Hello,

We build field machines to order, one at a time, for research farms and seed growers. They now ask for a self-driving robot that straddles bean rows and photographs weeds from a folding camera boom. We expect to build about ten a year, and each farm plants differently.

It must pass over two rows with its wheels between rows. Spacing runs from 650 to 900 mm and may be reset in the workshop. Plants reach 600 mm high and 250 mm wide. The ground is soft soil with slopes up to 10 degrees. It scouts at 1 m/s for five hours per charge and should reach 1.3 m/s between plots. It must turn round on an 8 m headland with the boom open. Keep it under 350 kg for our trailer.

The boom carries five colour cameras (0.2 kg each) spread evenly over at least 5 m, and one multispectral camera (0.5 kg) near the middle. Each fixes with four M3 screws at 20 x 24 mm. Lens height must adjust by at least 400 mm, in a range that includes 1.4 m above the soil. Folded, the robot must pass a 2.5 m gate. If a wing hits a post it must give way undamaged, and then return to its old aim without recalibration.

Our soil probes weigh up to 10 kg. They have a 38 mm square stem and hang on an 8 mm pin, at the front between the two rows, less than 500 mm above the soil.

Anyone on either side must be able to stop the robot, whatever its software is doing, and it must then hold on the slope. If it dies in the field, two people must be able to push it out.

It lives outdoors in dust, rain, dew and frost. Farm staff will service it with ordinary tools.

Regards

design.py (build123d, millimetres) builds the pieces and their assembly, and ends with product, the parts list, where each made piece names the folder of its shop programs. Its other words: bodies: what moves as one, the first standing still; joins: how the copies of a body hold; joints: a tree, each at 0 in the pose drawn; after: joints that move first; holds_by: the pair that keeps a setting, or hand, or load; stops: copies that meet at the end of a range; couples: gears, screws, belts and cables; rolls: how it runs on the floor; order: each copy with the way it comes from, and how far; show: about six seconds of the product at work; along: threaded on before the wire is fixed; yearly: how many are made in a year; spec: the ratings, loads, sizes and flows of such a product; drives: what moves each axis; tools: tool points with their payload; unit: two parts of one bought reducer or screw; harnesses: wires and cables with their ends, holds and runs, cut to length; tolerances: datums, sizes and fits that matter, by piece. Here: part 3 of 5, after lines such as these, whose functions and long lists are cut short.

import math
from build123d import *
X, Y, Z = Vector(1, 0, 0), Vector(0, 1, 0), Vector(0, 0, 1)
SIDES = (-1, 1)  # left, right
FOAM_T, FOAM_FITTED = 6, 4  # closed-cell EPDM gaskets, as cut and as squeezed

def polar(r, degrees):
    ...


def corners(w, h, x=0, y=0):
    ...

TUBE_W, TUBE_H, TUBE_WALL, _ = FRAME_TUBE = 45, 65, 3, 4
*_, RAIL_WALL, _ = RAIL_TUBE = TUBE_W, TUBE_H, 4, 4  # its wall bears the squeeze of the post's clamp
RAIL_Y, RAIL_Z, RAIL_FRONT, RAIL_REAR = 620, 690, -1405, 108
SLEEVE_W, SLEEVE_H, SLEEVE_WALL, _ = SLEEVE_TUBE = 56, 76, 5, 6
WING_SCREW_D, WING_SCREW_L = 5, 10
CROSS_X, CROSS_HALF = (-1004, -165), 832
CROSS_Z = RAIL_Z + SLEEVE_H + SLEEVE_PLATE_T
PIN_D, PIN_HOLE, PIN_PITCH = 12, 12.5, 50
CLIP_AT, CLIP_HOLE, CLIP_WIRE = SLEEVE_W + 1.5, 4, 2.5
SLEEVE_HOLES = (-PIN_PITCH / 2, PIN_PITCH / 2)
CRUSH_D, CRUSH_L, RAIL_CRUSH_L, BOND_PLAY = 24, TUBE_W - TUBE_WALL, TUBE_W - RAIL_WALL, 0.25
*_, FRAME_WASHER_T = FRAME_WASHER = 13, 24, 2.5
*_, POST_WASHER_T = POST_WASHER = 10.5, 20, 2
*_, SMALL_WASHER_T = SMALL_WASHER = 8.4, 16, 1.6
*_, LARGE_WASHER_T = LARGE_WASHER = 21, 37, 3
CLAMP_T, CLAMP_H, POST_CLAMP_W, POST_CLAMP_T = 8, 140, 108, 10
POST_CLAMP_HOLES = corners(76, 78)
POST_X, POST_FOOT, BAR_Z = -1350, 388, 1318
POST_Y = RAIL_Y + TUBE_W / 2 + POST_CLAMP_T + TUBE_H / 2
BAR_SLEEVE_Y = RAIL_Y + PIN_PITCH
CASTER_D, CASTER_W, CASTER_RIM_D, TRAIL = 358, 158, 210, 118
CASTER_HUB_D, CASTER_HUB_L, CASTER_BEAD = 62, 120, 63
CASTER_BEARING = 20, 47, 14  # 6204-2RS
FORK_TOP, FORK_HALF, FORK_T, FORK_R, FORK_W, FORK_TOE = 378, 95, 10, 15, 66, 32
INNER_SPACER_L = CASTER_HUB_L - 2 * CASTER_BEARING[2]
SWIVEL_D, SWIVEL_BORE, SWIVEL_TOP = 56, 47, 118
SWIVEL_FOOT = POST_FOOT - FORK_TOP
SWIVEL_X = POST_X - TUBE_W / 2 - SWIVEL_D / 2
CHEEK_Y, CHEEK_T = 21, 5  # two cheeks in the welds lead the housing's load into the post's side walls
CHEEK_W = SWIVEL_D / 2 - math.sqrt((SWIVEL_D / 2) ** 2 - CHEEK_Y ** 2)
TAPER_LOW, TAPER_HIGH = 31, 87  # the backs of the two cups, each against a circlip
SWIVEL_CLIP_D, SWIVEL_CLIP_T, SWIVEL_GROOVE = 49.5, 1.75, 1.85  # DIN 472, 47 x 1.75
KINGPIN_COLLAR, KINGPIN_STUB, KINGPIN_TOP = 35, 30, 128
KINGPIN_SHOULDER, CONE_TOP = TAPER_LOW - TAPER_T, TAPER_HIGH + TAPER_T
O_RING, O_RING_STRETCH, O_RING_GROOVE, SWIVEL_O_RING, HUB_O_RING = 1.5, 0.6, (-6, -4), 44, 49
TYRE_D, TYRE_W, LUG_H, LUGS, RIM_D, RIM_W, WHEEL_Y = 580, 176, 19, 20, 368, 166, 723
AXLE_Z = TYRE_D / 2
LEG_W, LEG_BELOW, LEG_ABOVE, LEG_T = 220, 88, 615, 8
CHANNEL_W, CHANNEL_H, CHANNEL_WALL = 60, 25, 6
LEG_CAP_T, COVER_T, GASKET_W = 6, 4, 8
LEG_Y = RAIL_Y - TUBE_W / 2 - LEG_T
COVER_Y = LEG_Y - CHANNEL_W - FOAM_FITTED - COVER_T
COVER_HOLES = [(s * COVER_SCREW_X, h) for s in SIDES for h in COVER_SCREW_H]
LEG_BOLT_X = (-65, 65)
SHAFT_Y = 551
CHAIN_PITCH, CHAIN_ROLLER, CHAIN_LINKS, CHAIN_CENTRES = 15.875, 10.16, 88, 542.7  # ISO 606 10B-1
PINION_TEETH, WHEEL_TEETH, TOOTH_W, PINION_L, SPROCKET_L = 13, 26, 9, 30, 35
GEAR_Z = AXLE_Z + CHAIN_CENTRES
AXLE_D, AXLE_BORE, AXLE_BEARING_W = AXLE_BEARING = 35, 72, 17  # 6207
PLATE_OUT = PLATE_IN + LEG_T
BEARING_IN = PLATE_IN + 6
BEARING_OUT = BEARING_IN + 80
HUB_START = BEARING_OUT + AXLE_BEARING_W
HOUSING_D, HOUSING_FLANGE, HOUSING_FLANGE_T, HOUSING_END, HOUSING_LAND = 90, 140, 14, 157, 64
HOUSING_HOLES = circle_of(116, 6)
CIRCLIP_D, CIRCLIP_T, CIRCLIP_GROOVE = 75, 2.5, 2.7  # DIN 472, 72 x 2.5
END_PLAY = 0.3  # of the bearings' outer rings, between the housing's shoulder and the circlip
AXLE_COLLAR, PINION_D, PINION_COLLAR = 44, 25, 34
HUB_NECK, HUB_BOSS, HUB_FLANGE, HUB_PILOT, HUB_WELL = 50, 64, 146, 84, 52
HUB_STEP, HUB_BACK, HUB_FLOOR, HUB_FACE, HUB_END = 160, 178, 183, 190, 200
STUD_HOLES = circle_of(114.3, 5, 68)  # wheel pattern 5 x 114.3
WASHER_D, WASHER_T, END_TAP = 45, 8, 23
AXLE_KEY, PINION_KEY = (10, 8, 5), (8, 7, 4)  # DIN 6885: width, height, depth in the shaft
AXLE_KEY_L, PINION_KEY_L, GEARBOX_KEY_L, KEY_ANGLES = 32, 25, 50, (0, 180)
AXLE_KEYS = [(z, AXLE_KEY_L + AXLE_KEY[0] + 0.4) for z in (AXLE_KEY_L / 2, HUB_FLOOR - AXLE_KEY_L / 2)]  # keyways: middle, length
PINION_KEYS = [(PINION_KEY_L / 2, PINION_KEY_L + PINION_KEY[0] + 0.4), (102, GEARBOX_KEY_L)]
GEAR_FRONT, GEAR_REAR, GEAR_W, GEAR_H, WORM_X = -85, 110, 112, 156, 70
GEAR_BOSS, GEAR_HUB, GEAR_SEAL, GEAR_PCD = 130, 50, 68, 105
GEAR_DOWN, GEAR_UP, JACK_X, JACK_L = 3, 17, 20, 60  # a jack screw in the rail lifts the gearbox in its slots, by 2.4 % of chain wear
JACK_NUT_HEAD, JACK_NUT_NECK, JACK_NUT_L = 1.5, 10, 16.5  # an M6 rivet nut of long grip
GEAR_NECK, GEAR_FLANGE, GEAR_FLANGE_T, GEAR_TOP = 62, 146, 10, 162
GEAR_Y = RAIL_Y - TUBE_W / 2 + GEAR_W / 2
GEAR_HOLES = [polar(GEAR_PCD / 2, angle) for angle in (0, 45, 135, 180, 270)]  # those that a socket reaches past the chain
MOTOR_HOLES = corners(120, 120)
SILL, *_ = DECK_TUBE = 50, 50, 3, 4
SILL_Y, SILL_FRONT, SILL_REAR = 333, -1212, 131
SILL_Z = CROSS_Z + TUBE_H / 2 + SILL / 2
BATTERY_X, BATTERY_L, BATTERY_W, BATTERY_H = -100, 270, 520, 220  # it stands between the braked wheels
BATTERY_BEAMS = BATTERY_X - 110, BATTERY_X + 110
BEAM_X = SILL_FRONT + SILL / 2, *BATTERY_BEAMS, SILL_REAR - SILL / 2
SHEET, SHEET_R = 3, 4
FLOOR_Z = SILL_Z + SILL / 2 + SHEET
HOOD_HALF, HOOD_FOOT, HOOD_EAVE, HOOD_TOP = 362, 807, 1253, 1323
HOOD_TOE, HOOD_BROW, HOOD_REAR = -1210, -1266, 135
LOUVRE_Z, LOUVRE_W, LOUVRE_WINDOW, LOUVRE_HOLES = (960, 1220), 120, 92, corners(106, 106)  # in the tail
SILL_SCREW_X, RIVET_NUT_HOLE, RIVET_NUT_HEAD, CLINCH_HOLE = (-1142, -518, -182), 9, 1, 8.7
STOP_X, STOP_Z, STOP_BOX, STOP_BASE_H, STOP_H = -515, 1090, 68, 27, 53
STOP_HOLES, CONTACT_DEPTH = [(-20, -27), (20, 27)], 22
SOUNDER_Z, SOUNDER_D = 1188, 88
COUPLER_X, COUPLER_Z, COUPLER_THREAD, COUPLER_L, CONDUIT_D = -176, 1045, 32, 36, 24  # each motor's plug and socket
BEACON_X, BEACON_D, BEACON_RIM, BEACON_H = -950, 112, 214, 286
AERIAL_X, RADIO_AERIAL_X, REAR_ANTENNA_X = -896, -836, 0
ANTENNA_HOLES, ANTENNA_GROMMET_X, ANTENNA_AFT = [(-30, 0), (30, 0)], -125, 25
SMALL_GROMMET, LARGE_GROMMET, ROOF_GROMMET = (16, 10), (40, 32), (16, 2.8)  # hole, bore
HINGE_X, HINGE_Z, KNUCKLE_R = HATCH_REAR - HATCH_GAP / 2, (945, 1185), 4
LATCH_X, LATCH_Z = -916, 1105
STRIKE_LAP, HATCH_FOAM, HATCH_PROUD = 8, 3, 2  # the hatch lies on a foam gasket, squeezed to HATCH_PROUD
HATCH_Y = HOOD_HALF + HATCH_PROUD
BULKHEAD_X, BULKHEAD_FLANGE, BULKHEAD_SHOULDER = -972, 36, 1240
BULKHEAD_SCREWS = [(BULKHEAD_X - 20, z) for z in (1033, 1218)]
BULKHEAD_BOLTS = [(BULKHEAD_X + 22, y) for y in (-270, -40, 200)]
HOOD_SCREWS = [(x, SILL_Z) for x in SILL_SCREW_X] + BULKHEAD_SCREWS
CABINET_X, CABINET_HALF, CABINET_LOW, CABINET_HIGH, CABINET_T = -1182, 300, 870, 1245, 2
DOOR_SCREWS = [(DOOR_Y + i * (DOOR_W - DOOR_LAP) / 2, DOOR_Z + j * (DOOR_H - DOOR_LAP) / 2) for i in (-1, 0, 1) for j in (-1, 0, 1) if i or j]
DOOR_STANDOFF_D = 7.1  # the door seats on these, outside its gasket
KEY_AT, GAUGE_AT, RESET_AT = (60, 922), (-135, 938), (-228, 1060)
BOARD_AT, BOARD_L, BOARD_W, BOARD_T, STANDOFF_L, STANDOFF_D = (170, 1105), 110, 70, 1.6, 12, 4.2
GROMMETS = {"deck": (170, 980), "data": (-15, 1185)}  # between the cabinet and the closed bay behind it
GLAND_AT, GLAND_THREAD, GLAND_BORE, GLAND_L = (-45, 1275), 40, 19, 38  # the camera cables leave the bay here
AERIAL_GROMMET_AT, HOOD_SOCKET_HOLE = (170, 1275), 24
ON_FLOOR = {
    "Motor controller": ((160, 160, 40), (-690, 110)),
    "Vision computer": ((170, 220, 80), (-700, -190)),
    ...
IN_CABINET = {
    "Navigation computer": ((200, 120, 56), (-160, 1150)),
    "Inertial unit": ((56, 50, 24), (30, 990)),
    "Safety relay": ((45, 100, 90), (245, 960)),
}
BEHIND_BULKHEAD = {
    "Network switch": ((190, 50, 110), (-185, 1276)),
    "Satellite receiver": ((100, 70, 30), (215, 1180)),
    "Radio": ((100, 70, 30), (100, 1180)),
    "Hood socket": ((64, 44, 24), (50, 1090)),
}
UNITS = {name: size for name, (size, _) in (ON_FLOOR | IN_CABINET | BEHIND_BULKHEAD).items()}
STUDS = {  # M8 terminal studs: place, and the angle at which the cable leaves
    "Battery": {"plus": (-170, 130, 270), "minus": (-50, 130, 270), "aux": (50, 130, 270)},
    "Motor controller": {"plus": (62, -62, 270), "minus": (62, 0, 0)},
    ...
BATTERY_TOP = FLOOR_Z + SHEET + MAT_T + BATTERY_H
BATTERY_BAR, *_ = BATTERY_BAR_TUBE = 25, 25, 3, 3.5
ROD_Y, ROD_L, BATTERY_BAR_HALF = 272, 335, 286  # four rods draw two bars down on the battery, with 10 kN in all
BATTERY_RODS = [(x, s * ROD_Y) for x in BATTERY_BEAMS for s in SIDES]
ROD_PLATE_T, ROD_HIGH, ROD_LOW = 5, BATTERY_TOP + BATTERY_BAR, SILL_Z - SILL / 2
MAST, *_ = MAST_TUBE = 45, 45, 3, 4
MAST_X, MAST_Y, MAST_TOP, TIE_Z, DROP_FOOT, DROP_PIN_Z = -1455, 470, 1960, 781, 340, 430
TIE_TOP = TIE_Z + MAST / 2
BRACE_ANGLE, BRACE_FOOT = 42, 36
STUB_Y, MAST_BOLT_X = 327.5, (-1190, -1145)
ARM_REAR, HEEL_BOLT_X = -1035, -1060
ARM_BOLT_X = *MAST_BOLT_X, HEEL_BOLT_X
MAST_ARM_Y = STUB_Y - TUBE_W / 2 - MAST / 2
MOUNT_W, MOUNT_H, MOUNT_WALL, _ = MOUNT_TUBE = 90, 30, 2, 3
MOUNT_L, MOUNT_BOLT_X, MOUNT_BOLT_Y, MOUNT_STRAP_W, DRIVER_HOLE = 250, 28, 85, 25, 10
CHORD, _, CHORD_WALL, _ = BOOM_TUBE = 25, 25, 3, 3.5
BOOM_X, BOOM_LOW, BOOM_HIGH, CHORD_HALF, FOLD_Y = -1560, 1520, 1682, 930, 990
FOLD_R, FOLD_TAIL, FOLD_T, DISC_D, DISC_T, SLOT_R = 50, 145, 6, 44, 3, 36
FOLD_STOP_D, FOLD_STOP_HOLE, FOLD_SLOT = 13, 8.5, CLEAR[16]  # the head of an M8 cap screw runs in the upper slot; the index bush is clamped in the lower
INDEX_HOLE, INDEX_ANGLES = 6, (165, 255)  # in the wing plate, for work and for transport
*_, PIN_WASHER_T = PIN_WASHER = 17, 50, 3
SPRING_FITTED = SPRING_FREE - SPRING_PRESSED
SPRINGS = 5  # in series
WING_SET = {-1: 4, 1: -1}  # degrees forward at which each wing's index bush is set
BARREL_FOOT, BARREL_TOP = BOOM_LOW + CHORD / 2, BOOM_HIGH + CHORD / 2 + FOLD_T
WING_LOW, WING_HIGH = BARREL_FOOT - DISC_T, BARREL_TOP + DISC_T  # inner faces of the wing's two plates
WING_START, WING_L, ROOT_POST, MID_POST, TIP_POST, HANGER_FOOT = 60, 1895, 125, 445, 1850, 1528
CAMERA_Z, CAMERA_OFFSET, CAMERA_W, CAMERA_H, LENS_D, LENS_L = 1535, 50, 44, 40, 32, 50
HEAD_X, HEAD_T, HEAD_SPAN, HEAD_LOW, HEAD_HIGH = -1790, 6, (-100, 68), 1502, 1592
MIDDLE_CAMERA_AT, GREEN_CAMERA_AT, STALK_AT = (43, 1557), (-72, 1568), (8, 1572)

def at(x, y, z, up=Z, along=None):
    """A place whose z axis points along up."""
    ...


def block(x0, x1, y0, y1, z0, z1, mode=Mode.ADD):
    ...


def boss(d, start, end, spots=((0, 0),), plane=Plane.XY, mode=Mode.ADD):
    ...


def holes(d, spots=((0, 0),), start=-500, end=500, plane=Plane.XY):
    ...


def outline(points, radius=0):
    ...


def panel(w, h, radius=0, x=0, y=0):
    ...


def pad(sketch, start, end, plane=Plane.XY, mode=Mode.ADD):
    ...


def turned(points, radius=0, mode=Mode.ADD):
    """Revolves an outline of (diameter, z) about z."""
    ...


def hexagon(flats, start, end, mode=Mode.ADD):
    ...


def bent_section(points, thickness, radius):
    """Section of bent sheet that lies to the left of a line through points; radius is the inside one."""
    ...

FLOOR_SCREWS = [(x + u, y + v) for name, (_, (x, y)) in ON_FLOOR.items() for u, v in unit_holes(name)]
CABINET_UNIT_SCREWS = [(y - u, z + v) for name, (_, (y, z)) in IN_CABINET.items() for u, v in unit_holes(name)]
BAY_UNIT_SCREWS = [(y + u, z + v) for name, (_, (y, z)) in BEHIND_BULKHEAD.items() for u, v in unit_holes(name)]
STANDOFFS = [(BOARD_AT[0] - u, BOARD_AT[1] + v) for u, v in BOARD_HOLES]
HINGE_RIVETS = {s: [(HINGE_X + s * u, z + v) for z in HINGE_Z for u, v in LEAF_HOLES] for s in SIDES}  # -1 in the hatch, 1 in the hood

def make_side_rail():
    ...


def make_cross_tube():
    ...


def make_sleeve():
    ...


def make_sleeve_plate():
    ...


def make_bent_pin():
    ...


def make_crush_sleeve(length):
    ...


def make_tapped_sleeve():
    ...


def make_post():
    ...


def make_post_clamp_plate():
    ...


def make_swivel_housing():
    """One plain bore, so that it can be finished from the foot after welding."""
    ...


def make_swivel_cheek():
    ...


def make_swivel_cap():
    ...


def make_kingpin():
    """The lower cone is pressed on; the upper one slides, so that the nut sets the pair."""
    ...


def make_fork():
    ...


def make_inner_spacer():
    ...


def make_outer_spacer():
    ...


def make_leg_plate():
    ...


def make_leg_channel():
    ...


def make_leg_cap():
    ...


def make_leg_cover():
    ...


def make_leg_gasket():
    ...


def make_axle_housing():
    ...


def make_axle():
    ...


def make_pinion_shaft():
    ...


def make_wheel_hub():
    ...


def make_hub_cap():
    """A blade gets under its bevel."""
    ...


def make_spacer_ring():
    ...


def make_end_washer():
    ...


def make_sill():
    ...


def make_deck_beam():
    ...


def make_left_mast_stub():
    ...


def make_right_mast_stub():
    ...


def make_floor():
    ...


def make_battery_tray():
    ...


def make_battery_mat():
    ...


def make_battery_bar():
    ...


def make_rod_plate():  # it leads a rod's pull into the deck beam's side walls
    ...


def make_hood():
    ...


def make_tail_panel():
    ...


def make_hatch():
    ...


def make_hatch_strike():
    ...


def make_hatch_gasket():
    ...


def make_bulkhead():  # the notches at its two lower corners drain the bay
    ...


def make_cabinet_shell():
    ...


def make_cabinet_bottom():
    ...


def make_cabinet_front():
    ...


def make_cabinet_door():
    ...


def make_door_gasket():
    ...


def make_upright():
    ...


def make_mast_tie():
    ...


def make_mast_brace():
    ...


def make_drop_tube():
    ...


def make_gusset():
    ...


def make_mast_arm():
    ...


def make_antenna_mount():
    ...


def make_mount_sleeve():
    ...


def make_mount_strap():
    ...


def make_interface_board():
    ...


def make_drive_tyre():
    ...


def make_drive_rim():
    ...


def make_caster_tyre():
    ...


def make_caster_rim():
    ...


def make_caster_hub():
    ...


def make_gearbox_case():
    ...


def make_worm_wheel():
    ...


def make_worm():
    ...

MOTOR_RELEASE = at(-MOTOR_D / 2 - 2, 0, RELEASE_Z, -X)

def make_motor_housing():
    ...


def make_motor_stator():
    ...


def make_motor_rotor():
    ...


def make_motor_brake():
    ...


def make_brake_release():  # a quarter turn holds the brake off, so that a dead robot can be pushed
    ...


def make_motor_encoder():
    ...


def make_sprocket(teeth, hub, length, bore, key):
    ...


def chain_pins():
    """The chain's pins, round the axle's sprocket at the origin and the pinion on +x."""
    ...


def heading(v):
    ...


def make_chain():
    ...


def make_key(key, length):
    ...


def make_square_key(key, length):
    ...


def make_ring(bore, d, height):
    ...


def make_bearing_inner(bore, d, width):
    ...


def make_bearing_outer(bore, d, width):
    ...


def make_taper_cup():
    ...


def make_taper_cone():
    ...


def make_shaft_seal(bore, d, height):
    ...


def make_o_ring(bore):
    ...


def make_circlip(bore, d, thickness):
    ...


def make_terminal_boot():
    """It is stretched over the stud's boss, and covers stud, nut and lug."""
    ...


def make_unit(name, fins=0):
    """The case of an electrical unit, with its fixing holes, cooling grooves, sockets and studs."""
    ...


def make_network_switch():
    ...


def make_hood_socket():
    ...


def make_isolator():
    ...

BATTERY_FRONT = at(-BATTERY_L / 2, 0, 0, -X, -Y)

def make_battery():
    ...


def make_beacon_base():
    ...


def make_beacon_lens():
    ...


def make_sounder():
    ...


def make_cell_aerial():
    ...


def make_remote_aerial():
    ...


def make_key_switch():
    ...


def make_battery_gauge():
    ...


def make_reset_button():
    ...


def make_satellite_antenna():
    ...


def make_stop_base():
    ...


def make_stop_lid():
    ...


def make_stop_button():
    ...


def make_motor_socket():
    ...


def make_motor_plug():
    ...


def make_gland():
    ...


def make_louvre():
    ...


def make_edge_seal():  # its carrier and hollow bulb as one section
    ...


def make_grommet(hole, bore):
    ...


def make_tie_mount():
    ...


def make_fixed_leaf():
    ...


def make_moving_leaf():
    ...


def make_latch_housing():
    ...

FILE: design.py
def make_latch_handle():
    with BuildPart() as handle:
        pad(panel(70, 12, 4), 4, 11)
        boss(10, -14.1, 4)
        block(-3.5, 3.5, -3.5, 3.5, -17, -14.1)
        holes(4, end=-7)
    return handle.part


def make_latch_tongue():
    grip = -2 * SHEET - HATCH_PROUD
    with BuildPart() as tongue:
        pad(bent_section([(-34, grip - SHEET), (-19, grip - SHEET), (-19, -17.1), (9, -17.1)], SHEET, 1), -10, 10, Plane.XZ)
        for s in SIDES:  # ramps that draw the hatch onto its gasket
            pad(outline([(s * 3, grip), (s * 10, grip - 2), (s * 10, grip)]), -34, -15, Plane.YZ, Mode.SUBTRACT)
        block(-3.5, 3.5, -3.5, 3.5, -20, 0, Mode.SUBTRACT)
    return tongue.part


def make_tube_plug(section):
    w, h, wall, radius = section
    with BuildPart() as plug:
        pad(panel(w, h, radius), 0, 4)
        pad(panel(w - 2 * wall, h - 2 * wall, 3), -14, 0)
        pad(panel(w - 2 * wall - 4, h - 2 * wall - 4, 1), -14, 0, mode=Mode.SUBTRACT)
    return plug.part


def make_wing_screw():
    with BuildPart() as screw:
        turned([(0, -WING_SCREW_L), (WING_SCREW_D, -WING_SCREW_L), (WING_SCREW_D, 0), (11, 0), (9, 6.5), (0, 6.5)])
        pad(outline([(-4, 1), (4, 1), (13, 8), (10, 13), (0, 5), (-10, 13), (-13, 8)]), -1.4, 1.4, Plane.XZ)
    return screw.part


def make_spring_clip():
    hug = (PIN_D + CLIP_WIRE) / 2
    with BuildPart() as clip:
        with BuildLine():
            leg = Line((16, 0), (-26, 0))
            eye = JernArc(leg @ 1, leg % 1, 8, -225)
            waist = FilletPolyline(eye @ 1, (-7.5, 2.8), polar(hug, 135), radius=2)
            bow = JernArc(waist @ 1, waist % 1, hug, -90)
            JernArc(bow @ 1, bow % 1, 6, 75)
        with BuildSketch(Plane.YZ.offset(16)):
            Circle(CLIP_WIRE / 2)
        sweep()
    return clip.part


def make_ring_pin():
    with BuildPart() as pin:
        boss(7.95, -MAST - 8, 0)
        boss(12, 0, 10)
        with Locations((15, 0, 6)):
            Torus(16, 1.3)
        with Locations((3.4, 0, -MAST - 1.5)):  # the sprung ball
            Sphere(1.3)
    return pin.part


HEXAGONS = {6: (10, 4, 5.2, 8), 8: (13, 5.3, 6.8, 9.5), 10: (16, 6.4, 8.4, 11.9), 12: (18, 7.5, 10.8, 14.9), 20: (30, 12.5, 18, 22.8)}  # flats, head, nut, ISO 7040 lock nut
SOCKET_HEADS = {3: (5.5, 2.5), 4: (7, 3), 8: (FOLD_STOP_D, 6)}  # head, key
BUTTON_HEADS = {4: (7.6, 2.2, 2.5), 6: (10.5, 3.3, 4)}  # head, its height, key


def make_hex_bolt(d, length):
    with BuildPart() as bolt:
        hexagon(HEXAGONS[d][0], 0, HEXAGONS[d][1])
        boss(d, -length, 0)
    return bolt.part


def make_threaded_rod(d, length):
    with BuildPart() as rod:
        boss(d, -length, 0)
    return rod.part


def make_lock_nut(d):
    flats, _, height, overall = HEXAGONS[d]
    with BuildPart() as nut:
        hexagon(flats, 0, height)
        turned([(0, height), (0.94 * flats, height), (0.8 * flats, overall), (0, overall)])
        holes(d)
    return nut.part


def make_thin_nut(d, flats, height):
    with BuildPart() as nut:
        hexagon(flats, 0, height)
        holes(d)
    return nut.part


def make_cap_screw(d, length):
    with BuildPart() as screw:
        boss(SOCKET_HEADS[d][0], 0, d)
        boss(d, -length, 0)
        hexagon(SOCKET_HEADS[d][1], 0.45 * d, d, Mode.SUBTRACT)
    return screw.part


def make_button_screw(d, length):
    head, height, key = BUTTON_HEADS[d]
    with BuildPart() as screw:
        turned([(0, -length), (d, -length), (d, 0), (head, 0), (head, 0.15 * height), (0.9 * head, 0.4 * height), (0.45 * head, height), (0, height)])
        hexagon(key, 0.4 * height, height, Mode.SUBTRACT)
    return screw.part


def make_clinch_nut():
    with BuildPart() as nut:
        boss(11, 0, 4)
        boss(CLINCH_HOLE, -0.9, 0)
        holes(6)
    return nut.part


def make_rivet_nut():
    with BuildPart() as nut:
        turned([(6, -14), (RIVET_NUT_HOLE, -14), (RIVET_NUT_HOLE, 0), (13, 0), (13, RIVET_NUT_HEAD), (6, RIVET_NUT_HEAD)])
    return nut.part


def make_jack_nut():
    with BuildPart() as nut:
        boss(13, 0, JACK_NUT_HEAD)
        boss(RIVET_NUT_HOLE, -JACK_NUT_L, 0)
        holes(6)
        holes(7.2, start=-JACK_NUT_NECK)  # the neck that folds
    return nut.part


def make_rivet():
    with BuildPart() as rivet:
        turned([(0, 2), (4.5, 1.6), (7, 0), (4, 0), (4, -2 * SHEET), (6, -2 * SHEET), (6, -2 * SHEET - 2), (0, -2 * SHEET - 2)])
    return rivet.part


# Places

def outboard(s, x, y, z):
    """On side s, y from the middle: z points outward and y up."""
    return at(x, s * y, z, Y * s, X * -s)


def inboard(s, x, y, z):
    return at(x, s * y, z, Y * -s, X * s)


def facing_front(x, y, z):
    return at(x, y, z, -X, -Y)


FLIP = Rot(180, 0, 0)
AXLE_TURN = heading(min(chain_pins(), key=lambda p: p.X))  # tooth gaps stand under the chain's rollers
PINION_TURN = heading(max(chain_pins(), key=lambda p: p.X) - X * CHAIN_CENTRES)


def on_axle(s, along=0):
    return at(0, s * (SHAFT_Y + along), AXLE_Z, Y * s, Z) * Rot(0, 0, AXLE_TURN)


def on_pinion(s, along=0):
    return at(0, s * (SHAFT_Y + along), GEAR_Z, Y * s, Z) * Rot(0, 0, PINION_TURN)


def on_motor(s):
    return Pos(WORM_X, s * GEAR_Y, GEAR_Z + GEAR_TOP)


def on_swivel(s, height=0):
    return Pos(SWIVEL_X, s * POST_Y, FORK_TOP + height)


def on_caster(s, along=0):
    return outboard(s, SWIVEL_X + TRAIL, POST_Y + along, CASTER_D / 2)


def on_wing(s, along=0, front=0, z=0):
    """x runs out along the wing."""
    return Pos(BOOM_X, s * FOLD_Y, 0) * Rot(0, 0, s * (90 + WING_SET[s])) * Pos(along, s * front, z)


def on_hanger(s, along, front, z):
    """z points out of the wing's front, and y up."""
    return on_wing(s, along, front, z) * at(0, 0, 0, Y * s, X * -s)


def key_places(shaft, d, key):
    return [shaft * Rot(0, 0, angle) * Pos(d / 2 - key[2], 0, 0) for angle in KEY_ANGLES]


def spring_places(s):
    """Downward from the pin's washer, every other one turned over."""
    first = on_wing(s, z=WING_LOW - FOLD_T - PIN_WASHER_T) * FLIP
    return [first * Pos(0, 0, (k + k % 2) * SPRING_FITTED) * Rot(180 * (k % 2), 0, 0) for k in range(SPRINGS)]


def on_index(s, height=0):
    return on_wing(s, *polar(SLOT_R, INDEX_ANGLES[0]), BARREL_FOOT + height)


def handed(s):
    """Turns a flat piece of the wing's hinge over for the left side."""
    return Rot(90 - 90 * s, 0, 0)


def unit_place(name):
    if name in BEHIND_BULKHEAD:
        return at(BULKHEAD_X + SHEET, *BEHIND_BULKHEAD[name][1], X)
    return Pos(*ON_FLOOR[name][1], FLOOR_Z) if name in ON_FLOOR else facing_front(BULKHEAD_X, *IN_CABINET[name][1])


BATTERY = Pos(BATTERY_X, 0, BATTERY_TOP - BATTERY_H)


def terminal_face(name):
    return BATTERY * BATTERY_FRONT if name == "Battery" else unit_place(name) * Pos(0, 0, UNITS[name][2])


def sleeve_places(s):
    """Two on the rail, two on the cross tubes and one on the crossbar; y points to the wing screws."""
    return ([at(x, s * RAIL_Y, RAIL_Z, X, -Y) for x in CROSS_X] + [at(x, s * RAIL_Y, CROSS_Z, Y, -X) for x in CROSS_X]
            + [at(POST_X, s * BAR_SLEEVE_Y, BAR_Z, Y, -X)])


def pin_places(s):
    slant = (-Z).rotate(Axis.X, -s * 62)
    across = [(CROSS_X[0], RAIL_Y + h, CROSS_Z) for h in SLEEVE_HOLES[::-1]]
    across += [(CROSS_X[1], RAIL_Y + SLEEVE_HOLES[1], CROSS_Z), (POST_X, BAR_SLEEVE_Y + SLEEVE_HOLES[0], BAR_Z)]
    return ([at(x + h, s * (RAIL_Y + SLEEVE_W / 2), RAIL_Z, Y * s, -Z) for x in CROSS_X for h in SLEEVE_HOLES]
            + [at(x - SLEEVE_W / 2, s * y, z, -X, slant) for x, y, z in across])


def crush_places(s):
    """Two in the mast stub and three in the mast arm."""
    return [outboard(s, x, MAST_FACE, TIE_Z) for x in MAST_BOLT_X] + [inboard(s, x, MAST_FACE, TIE_Z) for x in ARM_BOLT_X]


def shaft_ends(s):
    return [on_axle(s) * FLIP, on_axle(s, HUB_FLOOR), on_pinion(s) * FLIP, on_pinion(s, PLATE_OUT + GEAR_W)]


HANGERS = [(s, along) for s in SIDES for along in (MID_POST, TIP_POST)]
CAMERA_PLATES = [on_hanger(s, along, CHORD / 2 + RIVET_NUT_HEAD, CAMERA_Z) for s, along in HANGERS]
CAMERAS = [place * Pos(-CAMERA_OFFSET, 0, SHEET) for place in CAMERA_PLATES] + [facing_front(HEAD_X - HEAD_T, *MIDDLE_CAMERA_AT)]
GREEN_CAMERA = facing_front(HEAD_X - HEAD_T, *GREEN_CAMERA_AT)
MAST_FACE = STUB_Y - TUBE_W / 2  # where arm and stub meet
POST_GRIP = TUBE_W / 2 + POST_CLAMP_T
BAR_TOP = BAR_Z + TUBE_H / 2
ANTENNAS = [at(POST_X + ANTENNA_AFT, 0, BAR_TOP + MOUNT_H, Z, Y), at(REAR_ANTENNA_X, 0, HOOD_TOP, Z, -X)]
MOTOR_HOUSINGS = [on_motor(s) * Rot(0, 0, 90 * s) for s in SIDES]  # their leads leave inboard
STOPS = [outboard(s, STOP_X, HOOD_HALF, STOP_Z) for s in SIDES]
SOUNDERS = [outboard(s, STOP_X, HOOD_HALF, SOUNDER_Z) for s in SIDES]
COUPLERS = [outboard(s, COUPLER_X, HOOD_HALF, COUPLER_Z) for s in SIDES]
LOUVRES = [at(HOOD_REAR, 0, z, X) for z in LOUVRE_Z]
GLAND = facing_front(BULKHEAD_X, *GLAND_AT)
BOOTS = {(name, key): terminal_face(name) * Pos(u, v) * Rot(0, 0, angle) for name in STUDS for key, (u, v, angle) in STUDS[name].items()}
BEACON, CELL_AERIAL, REMOTE_AERIAL = [Pos(x, 0, HOOD_TOP) for x in (BEACON_X, AERIAL_X, RADIO_AERIAL_X)]
LATCH = at(LATCH_X, HATCH_Y, LATCH_Z, Y, X)
FRONT_X = CABINET_X - CABINET_T
DOOR_X = FRONT_X - FOAM_FITTED - SHEET
RESET, KEY_SWITCH, GAUGE = facing_front(FRONT_X, *RESET_AT), facing_front(DOOR_X, *KEY_AT), facing_front(DOOR_X, *GAUGE_AT)
UNDER_SHEET, UNDER_FRONT = Pos(0, 0, -SHEET) * FLIP, Pos(0, 0, -CABINET_T) * FLIP
ROOF_Z = HOOD_TOP - SHEET
# Tie mounts; x runs along the cable
DECK_TIES = {key: Pos(x, y, FLOOR_Z) for key, x, y in (("plus", -620, 228), ("minus", -440, 85), ("aux", -560, -60), ("data", -430, 0), ("charge", -500, 284))}
CABINET_TIES = {**{key: at(BULKHEAD_X + SHEET, y, 1130, X, -Z) for key, y in (("supply", -225), ("vision", -185))},
                **{key: at(CABINET_X + back, y, CABINET_HIGH, Z, -X) for key, back, y in (("mouth", 14, 10), ("coax", 22, 170))}}
FRAME_TIES = {**{s: at(-25, s * COVER_Y, 885, Y * -s, -Z) for s in SIDES},
              **{key: at(POST_X + e * MOUNT_W / 2, y, BAR_TOP + MOUNT_H / 2, X * e, Z) for key, e, y in (("bar", -1, 50), ("coax", 1, 105))}}
HOOD_TIES = {"trunk": at(-820, 55, ROOF_Z, -Z), "tee": at(-620, 0, ROOF_Z, -Z), "coax front": at(-720, 150, ROOF_Z, -Z), "coax rear": at(-380, 50, ROOF_Z, -Z),
             **{f"eave {s}": at(STOP_X, s * 240, ROOF_Z, -Z, Y * s) for s in SIDES},
             **{f"over {s}": at(-230, s * 200, ROOF_Z, -Z, Y) for s in SIDES},
             **{key: at(x, HOOD_HALF - SHEET, z, -Y, -X.rotate(Axis.Y, -slope))
                for key, x, z, slope in (("wall -1", -330, 1130, 50), ("fork -1", -570, 1010, 0), ("wall 1", -380, 985, 20), ("fork 1", -550, 960, 0))}}


def copies(piece, places):
    return [place * piece for place in places]


if __name__ == "__main__":
    assembly = Compound(children=[
        *copies(make_cross_tube(), [at(x, 0, CROSS_Z, Y) for x in CROSS_X] + [at(POST_X, 0, BAR_Z, Y)]),  # Cross tube
        *copies(make_side_rail(), [at(0, s * RAIL_Y, RAIL_Z, X, Y * -s) for s in SIDES]),  # Side rail
        *copies(make_tube_plug(RAIL_TUBE), [at(RAIL_FRONT, s * RAIL_Y, RAIL_Z, -X) for s in SIDES]),  # Rail plug
        *copies(make_sleeve(), [p for s in SIDES for p in sleeve_places(s)]),  # Sleeve
        *copies(make_sleeve_plate(), [Pos(x, s * RAIL_Y, RAIL_Z + SLEEVE_H / 2) for s in SIDES for x in CROSS_X]),  # Sleeve plate
        *copies(make_wing_screw(), [p * at(0, TUBE_H / 2 + WING_SCREW_L, h, Y) for s in SIDES for p in sleeve_places(s) for h in SLEEVE_HOLES]),  # Wing screw
        *copies(make_bent_pin(), [p for s in SIDES for p in pin_places(s)]),  # Bent pin
        *copies(make_spring_clip(), [p * Pos(0, 0, -CLIP_AT) for s in SIDES for p in pin_places(s)]),  # Spring clip
        *copies(make_post(), [Pos(POST_X, s * POST_Y, POST_FOOT) for s in SIDES]),  # Post
        *copies(make_post_clamp_plate(), [outboard(s, POST_X, RAIL_Y + y, RAIL_Z) for s in SIDES for y in (TUBE_W / 2, -POST_GRIP)]),  # Post clamp plate
        *copies(make_ring(*POST_WASHER), [outboard(s, POST_X + u, RAIL_Y + y, RAIL_Z + v) for s in SIDES for y in (POST_GRIP, -POST_GRIP - POST_WASHER_T) for u, v in POST_CLAMP_HOLES]),  # Post washer
        *copies(make_hex_bolt(10, 90), [outboard(s, POST_X + u, RAIL_Y + POST_GRIP + POST_WASHER_T, RAIL_Z + v) for s in SIDES for u, v in POST_CLAMP_HOLES]),  # Post bolt
        *copies(make_lock_nut(10), [inboard(s, POST_X + u, RAIL_Y - POST_GRIP - POST_WASHER_T, RAIL_Z + v) for s in SIDES for u, v in POST_CLAMP_HOLES]),  # Post nut

        *copies(make_swivel_housing(), [on_swivel(s) for s in SIDES]),  # Swivel housing
        *copies(make_swivel_cheek(), [on_swivel(s, (SWIVEL_FOOT + SWIVEL_TOP) / 2) * outboard(e, (SWIVEL_D - CHEEK_W) / 2, CHEEK_Y, 0) for s in SIDES for e in SIDES]),  # Swivel cheek
        *copies(make_swivel_cap(), [on_swivel(s, SWIVEL_TOP) for s in SIDES]),  # Swivel cap
        *copies(make_o_ring(SWIVEL_O_RING), [on_swivel(s, SWIVEL_TOP + sum(O_RING_GROOVE) / 2) for s in SIDES]),  # Swivel O-ring
        *copies(make_circlip(SWIVEL_BORE, SWIVEL_CLIP_D, SWIVEL_CLIP_T), [on_swivel(s, z) for s in SIDES for z in (TAPER_LOW, TAPER_HIGH - SWIVEL_CLIP_T)]),  # Swivel circlip
        *copies(make_taper_cup(), [p for s in SIDES for p in (on_swivel(s, TAPER_LOW) * FLIP, on_swivel(s, TAPER_HIGH))]),  # Swivel bearing outer ring
        *copies(make_taper_cone(), [p for s in SIDES for p in (on_swivel(s, TAPER_LOW) * FLIP, on_swivel(s, TAPER_HIGH))]),  # Swivel bearing inner ring
        *copies(make_shaft_seal(KINGPIN_COLLAR, SWIVEL_BORE, 7), [on_swivel(s, SWIVEL_FOOT + 7) * FLIP for s in SIDES]),  # Swivel seal
        *copies(make_kingpin(), [on_swivel(s) for s in SIDES]),  # Kingpin
        *copies(make_ring(*LARGE_WASHER), [on_swivel(s, CONE_TOP) for s in SIDES]),  # Kingpin washer
        *copies(make_lock_nut(20), [on_swivel(s, CONE_TOP + LARGE_WASHER_T) for s in SIDES]),  # Kingpin nut
        *copies(make_fork(), [on_swivel(s) for s in SIDES]),  # Fork
        *copies(make_caster_tyre(), [on_caster(s) for s in SIDES]),  # Caster tyre
        *copies(make_caster_rim(), [on_caster(s) for s in SIDES]),  # Caster rim
        *copies(make_caster_hub(), [on_caster(s) for s in SIDES]),  # Caster hub
        *copies(make_bearing_outer(*CASTER_BEARING), [on_caster(s, a) for s in SIDES for a in (-CASTER_HUB_L / 2, INNER_SPACER_L / 2)]),  # Caster bearing outer ring
        *copies(make_bearing_inner(*CASTER_BEARING), [on_caster(s, a) for s in SIDES for a in (-CASTER_HUB_L / 2, INNER_SPACER_L / 2)]),  # Caster bearing inner ring
        *copies(make_inner_spacer(), [on_caster(s, -INNER_SPACER_L / 2) for s in SIDES]),  # Inner spacer
        *copies(make_outer_spacer(), [on_caster(s, a) for s in SIDES for a in (FORK_T - FORK_HALF, CASTER_HUB_L / 2)]),  # Outer spacer
        *copies(make_ring(*LARGE_WASHER), [on_caster(s, a) for s in SIDES for a in (FORK_HALF, -FORK_HALF - LARGE_WASHER_T)]),  # Caster washer
        *copies(make_hex_bolt(20, 230), [on_caster(s, FORK_HALF + LARGE_WASHER_T) for s in SIDES]),  # Caster bolt
        *copies(make_lock_nut(20), [on_caster(s, -FORK_HALF - LARGE_WASHER_T) * FLIP for s in SIDES]),  # Caster nut

        *copies(make_leg_plate(), [outboard(s, 0, LEG_Y, AXLE_Z) for s in SIDES]),  # Leg plate
        *copies(make_leg_channel(), [at(e * (LEG_W / 2 - CHANNEL_H), s * (LEG_Y - CHANNEL_W / 2), AXLE_Z, Z, Y * -e) for s in SIDES for e in SIDES]),  # Leg channel
        *copies(make_leg_cap(), [Pos(0, s * (LEG_Y - CHANNEL_W / 2), AXLE_Z + h) for s in SIDES for h in (-LEG_BELOW, LEG_ABOVE - LEG_CAP_T)]),  # Leg cap
        *copies(make_leg_gasket(), [outboard(s, 0, COVER_Y + COVER_T, AXLE_Z) for s in SIDES]),  # Leg gasket
        *copies(make_leg_cover(), [outboard(s, 0, COVER_Y, AXLE_Z) for s in SIDES]),  # Leg cover

        *copies(make_ring(4.3, 12, FOAM_FITTED), [outboard(s, u, COVER_Y + COVER_T, AXLE_Z + v) for s in SIDES for u, v in COVER_HOLES]),  # Cover spacer
        *copies(make_button_screw(4, 16), [inboard(s, u, COVER_Y, AXLE_Z + v) for s in SIDES for u, v in COVER_HOLES]),  # Cover screw
        *copies(make_crush_sleeve(RAIL_CRUSH_L), [outboard(s, x, RAIL_Y - TUBE_W / 2, RAIL_Z) for s in SIDES for x in LEG_BOLT_X]),  # Rail crush sleeve
        *copies(make_crush_sleeve(CRUSH_L), [p for s in SIDES for p in crush_places(s)]),  # Crush sleeve
        *copies(make_ring(*FRAME_WASHER), [outboard(s, x, y, RAIL_Z) for s in SIDES for y in (RAIL_Y + TUBE_W / 2, LEG_Y - FRAME_WASHER_T) for x in LEG_BOLT_X]),  # Leg washer
        *copies(make_hex_bolt(12, 80), [outboard(s, x, RAIL_Y + TUBE_W / 2 + FRAME_WASHER_T, RAIL_Z) for s in SIDES for x in LEG_BOLT_X]),  # Leg bolt
        *copies(make_lock_nut(12), [inboard(s, x, LEG_Y - FRAME_WASHER_T, RAIL_Z) for s in SIDES for x in LEG_BOLT_X]),  # Leg nut
        *copies(make_axle_housing(), [outboard(s, 0, SHAFT_Y, AXLE_Z) for s in SIDES]),  # Axle housing
        *copies(make_hex_bolt(8, 20), [inboard(s, u, LEG_Y, AXLE_Z + v) for s in SIDES for u, v in HOUSING_HOLES]),  # Housing bolt
        *copies(make_axle(), [on_axle(s) for s in SIDES]),  # Axle
        *copies(make_bearing_outer(*AXLE_BEARING), [on_axle(s, a) for s in SIDES for a in (BEARING_IN, BEARING_OUT)]),  # Axle bearing outer ring
        *copies(make_bearing_inner(*AXLE_BEARING), [on_axle(s, a) for s in SIDES for a in (BEARING_IN, BEARING_OUT)]),  # Axle bearing inner ring
        *copies(make_circlip(AXLE_BORE, CIRCLIP_D, CIRCLIP_T), [on_axle(s, HUB_START + END_PLAY) for s in SIDES]),  # Circlip
        *copies(make_shaft_seal(HUB_NECK, AXLE_BORE, 8), [on_axle(s, HOUSING_END - 9) for s in SIDES]),  # Axle seal
        *copies(make_spacer_ring(), [on_axle(s) for s in SIDES]),  # Spacer ring
        *copies(make_square_key(AXLE_KEY, AXLE_KEY_L), [p for s in SIDES for z, _ in AXLE_KEYS for p in key_places(on_axle(s, z), AXLE_D, AXLE_KEY)]),  # Axle key
        *copies(make_sprocket(WHEEL_TEETH, 80, SPROCKET_L, AXLE_D, AXLE_KEY), [on_axle(s) for s in SIDES]),  # Axle sprocket
        *copies(make_wheel_hub(), [on_axle(s) for s in SIDES]),  # Wheel hub
        *copies(make_hub_cap(), [on_axle(s, HUB_END) for s in SIDES]),  # Hub cap
        *copies(make_o_ring(HUB_O_RING), [on_axle(s, HUB_END + sum(O_RING_GROOVE) / 2) for s in SIDES]),  # Hub O-ring
        *copies(make_hex_bolt(12, 45), [on_axle(s, HUB_BACK) * Pos(u, v) * FLIP for s in SIDES for u, v in STUD_HOLES]),  # Wheel bolt
        *copies(make_lock_nut(12), [on_axle(s, HUB_FACE + 5) * Pos(u, v) for s in SIDES for u, v in STUD_HOLES]),  # Wheel nut
        *copies(make_drive_rim(), [on_axle(s, WHEEL_Y - SHAFT_Y) for s in SIDES]),  # Drive rim
        *copies(make_drive_tyre(), [at(0, s * WHEEL_Y, AXLE_Z, Y, -Z) for s in SIDES]),  # Drive tyre
        *copies(make_end_washer(), [p for s in SIDES for p in shaft_ends(s)]),  # End washer
        *copies(make_hex_bolt(10, 25), [p * Pos(0, 0, WASHER_T) for s in SIDES for p in shaft_ends(s)]),  # End bolt
        *copies(make_chain(), [at(0, s * (SHAFT_Y + TOOTH_W / 2), AXLE_Z, Y * s, Z) for s in SIDES]),  # Chain
        *copies(make_pinion_shaft(), [on_pinion(s) for s in SIDES]),  # Pinion shaft
        *copies(make_square_key(PINION_KEY, PINION_KEY_L), [p for s in SIDES for p in key_places(on_pinion(s, PINION_KEY_L / 2), PINION_D, PINION_KEY)]),  # Pinion key
        *copies(make_key(PINION_KEY, GEARBOX_KEY_L), [key_places(on_pinion(s, PINION_KEYS[1][0]), PINION_D, PINION_KEY)[0] for s in SIDES]),  # Gearbox key
        *copies(make_sprocket(PINION_TEETH, 47, PINION_L, PINION_D, PINION_KEY), [on_pinion(s) for s in SIDES]),  # Pinion sprocket
        *copies(make_gearbox_case(), [Pos(0, s * GEAR_Y, GEAR_Z) for s in SIDES]),  # Gearbox case
        *copies(make_shaft_seal(GEAR_HUB, GEAR_SEAL, 8), [at(0, s * GEAR_Y + e * (GEAR_W / 2 - 9), GEAR_Z, Y * e) for s in SIDES for e in SIDES]),  # Gearbox seal
        *copies(make_worm_wheel(), [on_pinion(s, GEAR_Y - SHAFT_Y) for s in SIDES]),  # Worm wheel
        *copies(make_worm(), [Pos(WORM_X, s * GEAR_Y, GEAR_Z) for s in SIDES]),  # Worm
        *copies(make_ring(*SMALL_WASHER), [inboard(s, u, LEG_Y, GEAR_Z + v) for s in SIDES for u, v in GEAR_HOLES]),  # Gearbox washer
        *copies(make_hex_bolt(8, 25), [inboard(s, u, LEG_Y - SMALL_WASHER_T, GEAR_Z + v) for s in SIDES for u, v in GEAR_HOLES]),  # Gearbox bolt
        *copies(make_jack_nut(), [Pos(JACK_X, s * RAIL_Y, RAIL_Z + TUBE_H / 2) for s in SIDES]),  # Jack nut
        *copies(make_hex_bolt(6, JACK_L), [Pos(JACK_X, s * RAIL_Y, GEAR_Z - GEAR_H / 2 - HEXAGONS[6][1]) for s in SIDES]),  # Jack screw
        *copies(make_motor_housing(), MOTOR_HOUSINGS),  # Motor housing
        *copies(make_motor_stator(), [on_motor(s) for s in SIDES]),  # Motor stator
        *copies(make_motor_rotor(), [on_motor(s) for s in SIDES]),  # Motor rotor
        *copies(make_motor_brake(), [on_motor(s) for s in SIDES]),  # Motor brake
        *copies(make_brake_release(), [p * MOTOR_RELEASE for p in MOTOR_HOUSINGS]),  # Brake release
        *copies(make_motor_encoder(), [on_motor(s) for s in SIDES]),  # Motor encoder
        *copies(make_hex_bolt(8, 25), [on_motor(s) * Pos(u, v, -GEAR_FLANGE_T) * FLIP for s in SIDES for u, v in MOTOR_HOLES]),  # Motor bolt

        *copies(make_sill(), [at(0, s * SILL_Y, SILL_Z, X) for s in SIDES]),  # Sill
        *copies(make_deck_beam(), [at(x, 0, SILL_Z, Y, -Z) for x in BEAM_X]),  # Deck beam
        at(0, -STUB_Y, CROSS_Z, X) * make_left_mast_stub(),  # Left mast stub-1
        at(0, STUB_Y, CROSS_Z, X) * make_right_mast_stub(),  # Right mast stub-1
        *copies(make_tapped_sleeve(), [outboard(s, HEEL_BOLT_X, MAST_FACE, TIE_Z) for s in SIDES]),  # Tapped sleeve
        Pos(0, 0, FLOOR_Z - SHEET) * make_floor(),  # Floor-1
        *copies(make_rivet_nut(), [outboard(s, x, SILL_Y + SILL / 2, SILL_Z) for s in SIDES for x in SILL_SCREW_X]),  # Rivet nut
        Pos(BATTERY_X, 0, FLOOR_Z) * make_battery_tray(),  # Battery tray-1
        *copies(make_battery_mat(), [Pos(x, 0, FLOOR_Z + SHEET) for x in BATTERY_BEAMS]),  # Battery mat
        BATTERY * make_battery(),  # Battery-1
        *copies(make_battery_bar(), [at(x, 0, BATTERY_TOP + BATTERY_BAR / 2, Y, Z) for x in BATTERY_BEAMS]),  # Battery bar
        *copies(make_threaded_rod(8, ROD_L), [Pos(x, y, (ROD_HIGH + SMALL_WASHER_T + ROD_LOW - ROD_PLATE_T + ROD_L) / 2) for x, y in BATTERY_RODS]),  # Battery rod
        *copies(make_ring(*SMALL_WASHER), [Pos(x, y, ROD_HIGH) for x, y in BATTERY_RODS]),  # Battery washer
        *copies(make_rod_plate(), [at(x, y, ROD_LOW, -Z) for x, y in BATTERY_RODS]),  # Rod plate
        *copies(make_lock_nut(8), [at(x, y, z, way) for z, way in ((ROD_HIGH + SMALL_WASHER_T, Z), (ROD_LOW - ROD_PLATE_T, -Z)) for x, y in BATTERY_RODS]),  # Battery nut
        *copies(make_hex_bolt(8, 20), [Pos(x, y, FLOOR_Z + SHEET) for x, y in BULKHEAD_BOLTS]),  # Deck bolt
        *copies(make_lock_nut(8), [at(x, y, FLOOR_Z - SHEET, -Z) for x, y in BULKHEAD_BOLTS]),  # Deck nut
        unit_place("Motor controller") * make_unit("Motor controller", 10),  # Motor controller-1
        unit_place("Vision computer") * make_unit("Vision computer", 11),  # Vision computer-1
        unit_place("Main fuse") * make_unit("Main fuse"),  # Main fuse-1
        unit_place("Isolator") * make_isolator(),  # Isolator-1
        unit_place("Charging socket") * make_unit("Charging socket"),  # Charging socket-1
        unit_place("Contactor A") * make_unit("Contactor A"),  # Contactor A-1
        unit_place("Contactor B") * make_unit("Contactor B"),  # Contactor B-1
        unit_place("Fuse block") * make_unit("Fuse block"),  # Fuse block-1
        unit_place("Converter 24 V") * make_unit("Converter 24 V", 6),  # Converter 24 V-1
        unit_place("Converter 12 V") * make_unit("Converter 12 V", 6),  # Converter 12 V-1
        *copies(make_cap_screw(4, 12), [at(x, y, FLOOR_Z - SHEET, -Z) for x, y in FLOOR_SCREWS]),  # Floor screw
        *copies(make_terminal_boot(), BOOTS.values()),  # Terminal boot

        at(BULKHEAD_X, 0, 0, X) * make_bulkhead(),  # Bulkhead-1
        at(BULKHEAD_X, 0, 0, X) * make_edge_seal(),  # Edge seal-1
        at(CABINET_X, 0, 0, X) * make_cabinet_shell(),  # Cabinet shell-1
        Pos((CABINET_X + BULKHEAD_X) / 2, 0, CABINET_LOW) * make_cabinet_bottom(),  # Cabinet bottom-1
        at(FRONT_X, 0, 0, X) * make_cabinet_front(),  # Cabinet front-1
        at(FRONT_X - FOAM_T, 0, 0, X) * make_door_gasket(),  # Door gasket-1
        at(DOOR_X, 0, 0, X) * make_cabinet_door(),  # Cabinet door-1
        *copies(make_ring(4, DOOR_STANDOFF_D, CABINET_T + FOAM_FITTED), [facing_front(CABINET_X, y, z) for y, z in DOOR_SCREWS]),  # Door standoff
        *copies(make_button_screw(4, 10), [facing_front(DOOR_X, y, z) for y, z in DOOR_SCREWS]),  # Door screw
        *copies(make_clinch_nut(), [inboard(s, x, HOOD_HALF - 2 * SHEET, z) for s in SIDES for x, z in BULKHEAD_SCREWS]),  # Bulkhead nut
        *copies(make_grommet(*LARGE_GROMMET), [facing_front(BULKHEAD_X, y, z) for y, z in GROMMETS.values()]),  # Bulkhead grommet
        facing_front(BULKHEAD_X, *AERIAL_GROMMET_AT) * make_grommet(*ROOF_GROMMET),  # Aerial grommet-1
        GLAND * make_gland(),  # Cable gland-1
        GLAND * UNDER_SHEET * make_thin_nut(GLAND_THREAD, 46, 7),  # Gland nut-1
        *copies(make_ring(3, STANDOFF_D, STANDOFF_L), [facing_front(BULKHEAD_X + SHEET, y, z) for y, z in STANDOFFS]),  # Standoff
        facing_front(BULKHEAD_X + SHEET - STANDOFF_L, *BOARD_AT) * make_interface_board(),  # Interface board-1
        *copies(make_cap_screw(3, 10), [facing_front(BULKHEAD_X + SHEET - STANDOFF_L - BOARD_T, y, z) for y, z in STANDOFFS]),  # Board screw
        unit_place("Navigation computer") * make_unit("Navigation computer", 10),  # Navigation computer-1
        unit_place("Satellite receiver") * make_unit("Satellite receiver"),  # Satellite receiver-1
        unit_place("Radio") * make_unit("Radio"),  # Radio-1
        unit_place("Inertial unit") * make_unit("Inertial unit"),  # Inertial unit-1
        unit_place("Network switch") * make_network_switch(),  # Network switch-1
        unit_place("Safety relay") * make_unit("Safety relay"),  # Safety relay-1
        unit_place("Hood socket") * make_hood_socket(),  # Hood socket-1
        *copies(make_cap_screw(4, 12), [at(BULKHEAD_X + SHEET, y, z, X) for y, z in CABINET_UNIT_SCREWS]),  # Bulkhead screw
        *copies(make_cap_screw(4, 12), [facing_front(BULKHEAD_X, y, z) for y, z in BAY_UNIT_SCREWS]),  # Bay screw
        RESET * make_reset_button(),  # Reset button-1
        KEY_SWITCH * make_key_switch(),  # Key switch-1
        GAUGE * make_battery_gauge(),  # Battery gauge-1

        Pos(0, 0, 0) * make_hood(),  # Hood-1
        at(HOOD_REAR - SHEET, 0, 0, X) * make_tail_panel(),  # Tail panel-1
        *copies(make_louvre(), LOUVRES),  # Louvre
        *copies(make_cap_screw(4, 12), [p * Pos(u, v) * UNDER_SHEET for p in LOUVRES for u, v in LOUVRE_HOLES]),  # Louvre screw
        *copies(make_button_screw(6, 16), [outboard(s, x, HOOD_HALF, z) for s in SIDES for x, z in HOOD_SCREWS]),  # Hood screw
        inboard(1, 0, HATCH_Y, 0) * make_hatch(),  # Hatch-1
        inboard(1, 0, HOOD_HALF - SHEET, 0) * make_hatch_strike(),  # Hatch strike-1
        inboard(1, 0, HOOD_HALF - SHEET + HATCH_FOAM, 0) * make_hatch_gasket(),  # Hatch gasket-1
        *copies(make_fixed_leaf(), [Pos(HINGE_X, HATCH_Y + KNUCKLE_R, z) for z in HINGE_Z]),  # Hinge fixed leaf
        *copies(make_moving_leaf(), [Pos(HINGE_X, HATCH_Y + KNUCKLE_R, z) for z in HINGE_Z]),  # Hinge moving leaf
        *copies(make_rivet(), [outboard(1, x, y + SHEET, z) for e, y in zip(SIDES, (HATCH_Y, HOOD_HALF)) for x, z in HINGE_RIVETS[e]]),  # Hinge rivet
        LATCH * make_latch_housing(),  # Latch housing-1
        LATCH * make_latch_handle(),  # Latch handle-1
        LATCH * make_latch_tongue(),  # Latch tongue-1
        LATCH * at(0, 0, -17.1, -Z) * make_ring(4.3, 9, 0.8),  # Latch washer-1
        LATCH * at(0, 0, -17.9, -Z) * make_cap_screw(4, 8),  # Latch screw-1
        *copies(make_stop_base(), STOPS),  # Emergency stop base
        *copies(make_stop_lid(), STOPS),  # Emergency stop lid
        *copies(make_stop_button(), STOPS),  # Emergency stop button
        *copies(make_cap_screw(4, 12), [p * Pos(u, v) * UNDER_SHEET for p in STOPS for u, v in STOP_HOLES]),  # Station screw
        *copies(make_grommet(*SMALL_GROMMET), STOPS),  # Hood grommet
        Pos(ANTENNA_GROMMET_X, 0, HOOD_TOP) * make_grommet(*ROOF_GROMMET),  # Roof grommet-1
        *copies(make_sounder(), SOUNDERS),  # Sounder
        *copies(make_motor_socket(), COUPLERS),  # Motor socket
        *copies(make_motor_plug(), COUPLERS),  # Motor plug
        *copies(make_thin_nut(COUPLER_THREAD, 41, 7), [p * UNDER_SHEET for p in COUPLERS]),  # Socket nut
        BEACON * make_beacon_base(),  # Beacon base-1
        BEACON * make_beacon_lens(),  # Beacon lens-1
        CELL_AERIAL * make_cell_aerial(),  # Cell aerial-1
        REMOTE_AERIAL * make_remote_aerial(),  # Remote aerial-1
        *copies(make_thin_nut(16, 24, 8), [p * UNDER_SHEET for p in (*SOUNDERS, BEACON, CELL_AERIAL, REMOTE_AERIAL, LATCH)] + [RESET * UNDER_FRONT, KEY_SWITCH * UNDER_SHEET, GAUGE * UNDER_SHEET]),  # Panel nut
        *copies(make_satellite_antenna(), ANTENNAS),  # Satellite antenna
        *copies(make_cap_screw(4, 12), [p * at(u, v, -wall, -Z) for p, wall in zip(ANTENNAS, (MOUNT_WALL, SHEET)) for u, v in ANTENNA_HOLES]),  # Antenna screw
        at(POST_X, 0, BAR_TOP + MOUNT_H / 2, Y, -X) * make_antenna_mount(),  # Antenna mount-1
        *copies(make_mount_sleeve(), [Pos(x, y, BAR_TOP + MOUNT_WALL) for x, y in corners(2 * MOUNT_BOLT_X, 2 * MOUNT_BOLT_Y, POST_X)]),  # Mount sleeve
        *copies(make_mount_strap(), [at(POST_X, s * MOUNT_BOLT_Y, BAR_TOP - TUBE_H, -Z) for s in SIDES]),  # Mount strap
        *copies(make_hex_bolt(8, 120), [Pos(x, y, BAR_TOP + MOUNT_H) for x, y in corners(2 * MOUNT_BOLT_X, 2 * MOUNT_BOLT_Y, POST_X)]),  # Mount bolt
        *copies(make_lock_nut(8), [at(x, y, BAR_TOP - TUBE_H - CLAMP_T, -Z) for x, y in corners(2 * MOUNT_BOLT_X, 2 * MOUNT_BOLT_Y, POST_X)]),  # Mount nut
        *copies(make_tie_mount(), DECK_TIES.values()),  # Deck tie mount
        *copies(make_tie_mount(), CABINET_TIES.values()),  # Cabinet tie mount
        *copies(make_tie_mount(), FRAME_TIES.values()),  # Frame tie mount
        *copies(make_tie_mount(), HOOD_TIES.values()),  # Hood tie mount

        at(MAST_X, 0, TIE_Z, Y) * make_mast_tie(),  # Mast tie-1
        *copies(make_upright(), [Pos(MAST_X, s * MAST_Y, 0) for s in SIDES]),  # Upright
        *copies(make_tube_plug(MAST_TUBE), [Pos(MAST_X, s * MAST_Y, MAST_TOP) for s in SIDES]),  # Upright plug
        *copies(make_mast_brace(), [at(MAST_X, s * BRACE_FOOT, TIE_TOP, (Y * s).rotate(Axis.X, s * BRACE_ANGLE), X * -s) for s in SIDES]),  # Mast brace
        at(MAST_X, 0, 0, Z, Y) * make_drop_tube(),  # Drop tube-1
        at(MAST_X, -MAST / 2, DROP_PIN_Z, -Y, -Z) * make_ring_pin(),  # Ring pin-1
        *copies(make_gusset(), [at(MAST_X, s * MAST / 2, TIE_Z - MAST / 2, X * s, Y * s) for s in SIDES]),  # Gusset
        *copies(make_mast_arm(), [at(0, s * MAST_ARM_Y, TIE_Z, X, Y * s) for s in SIDES]),  # Mast arm
        *copies(make_ring(*FRAME_WASHER), [outboard(s, x, STUB_Y + TUBE_W / 2, TIE_Z) for s in SIDES for x in MAST_BOLT_X]),  # Mast washer
        *copies(make_hex_bolt(12, 110), [outboard(s, x, STUB_Y + TUBE_W / 2 + FRAME_WASHER_T, TIE_Z) for s in SIDES for x in MAST_BOLT_X]),  # Mast bolt
        *copies(make_lock_nut(12), [inboard(s, x, MAST_ARM_Y - MAST / 2, TIE_Z) for s in SIDES for x in MAST_BOLT_X]),  # Mast nut
        *copies(make_ring(*FRAME_WASHER), [inboard(s, HEEL_BOLT_X, MAST_FACE - MAST, TIE_Z) for s in SIDES]),  # Heel washer
        *copies(make_hex_bolt(12, 75), [inboard(s, HEEL_BOLT_X, MAST_FACE - MAST - FRAME_WASHER_T, TIE_Z) for s in SIDES]),  # Heel bolt
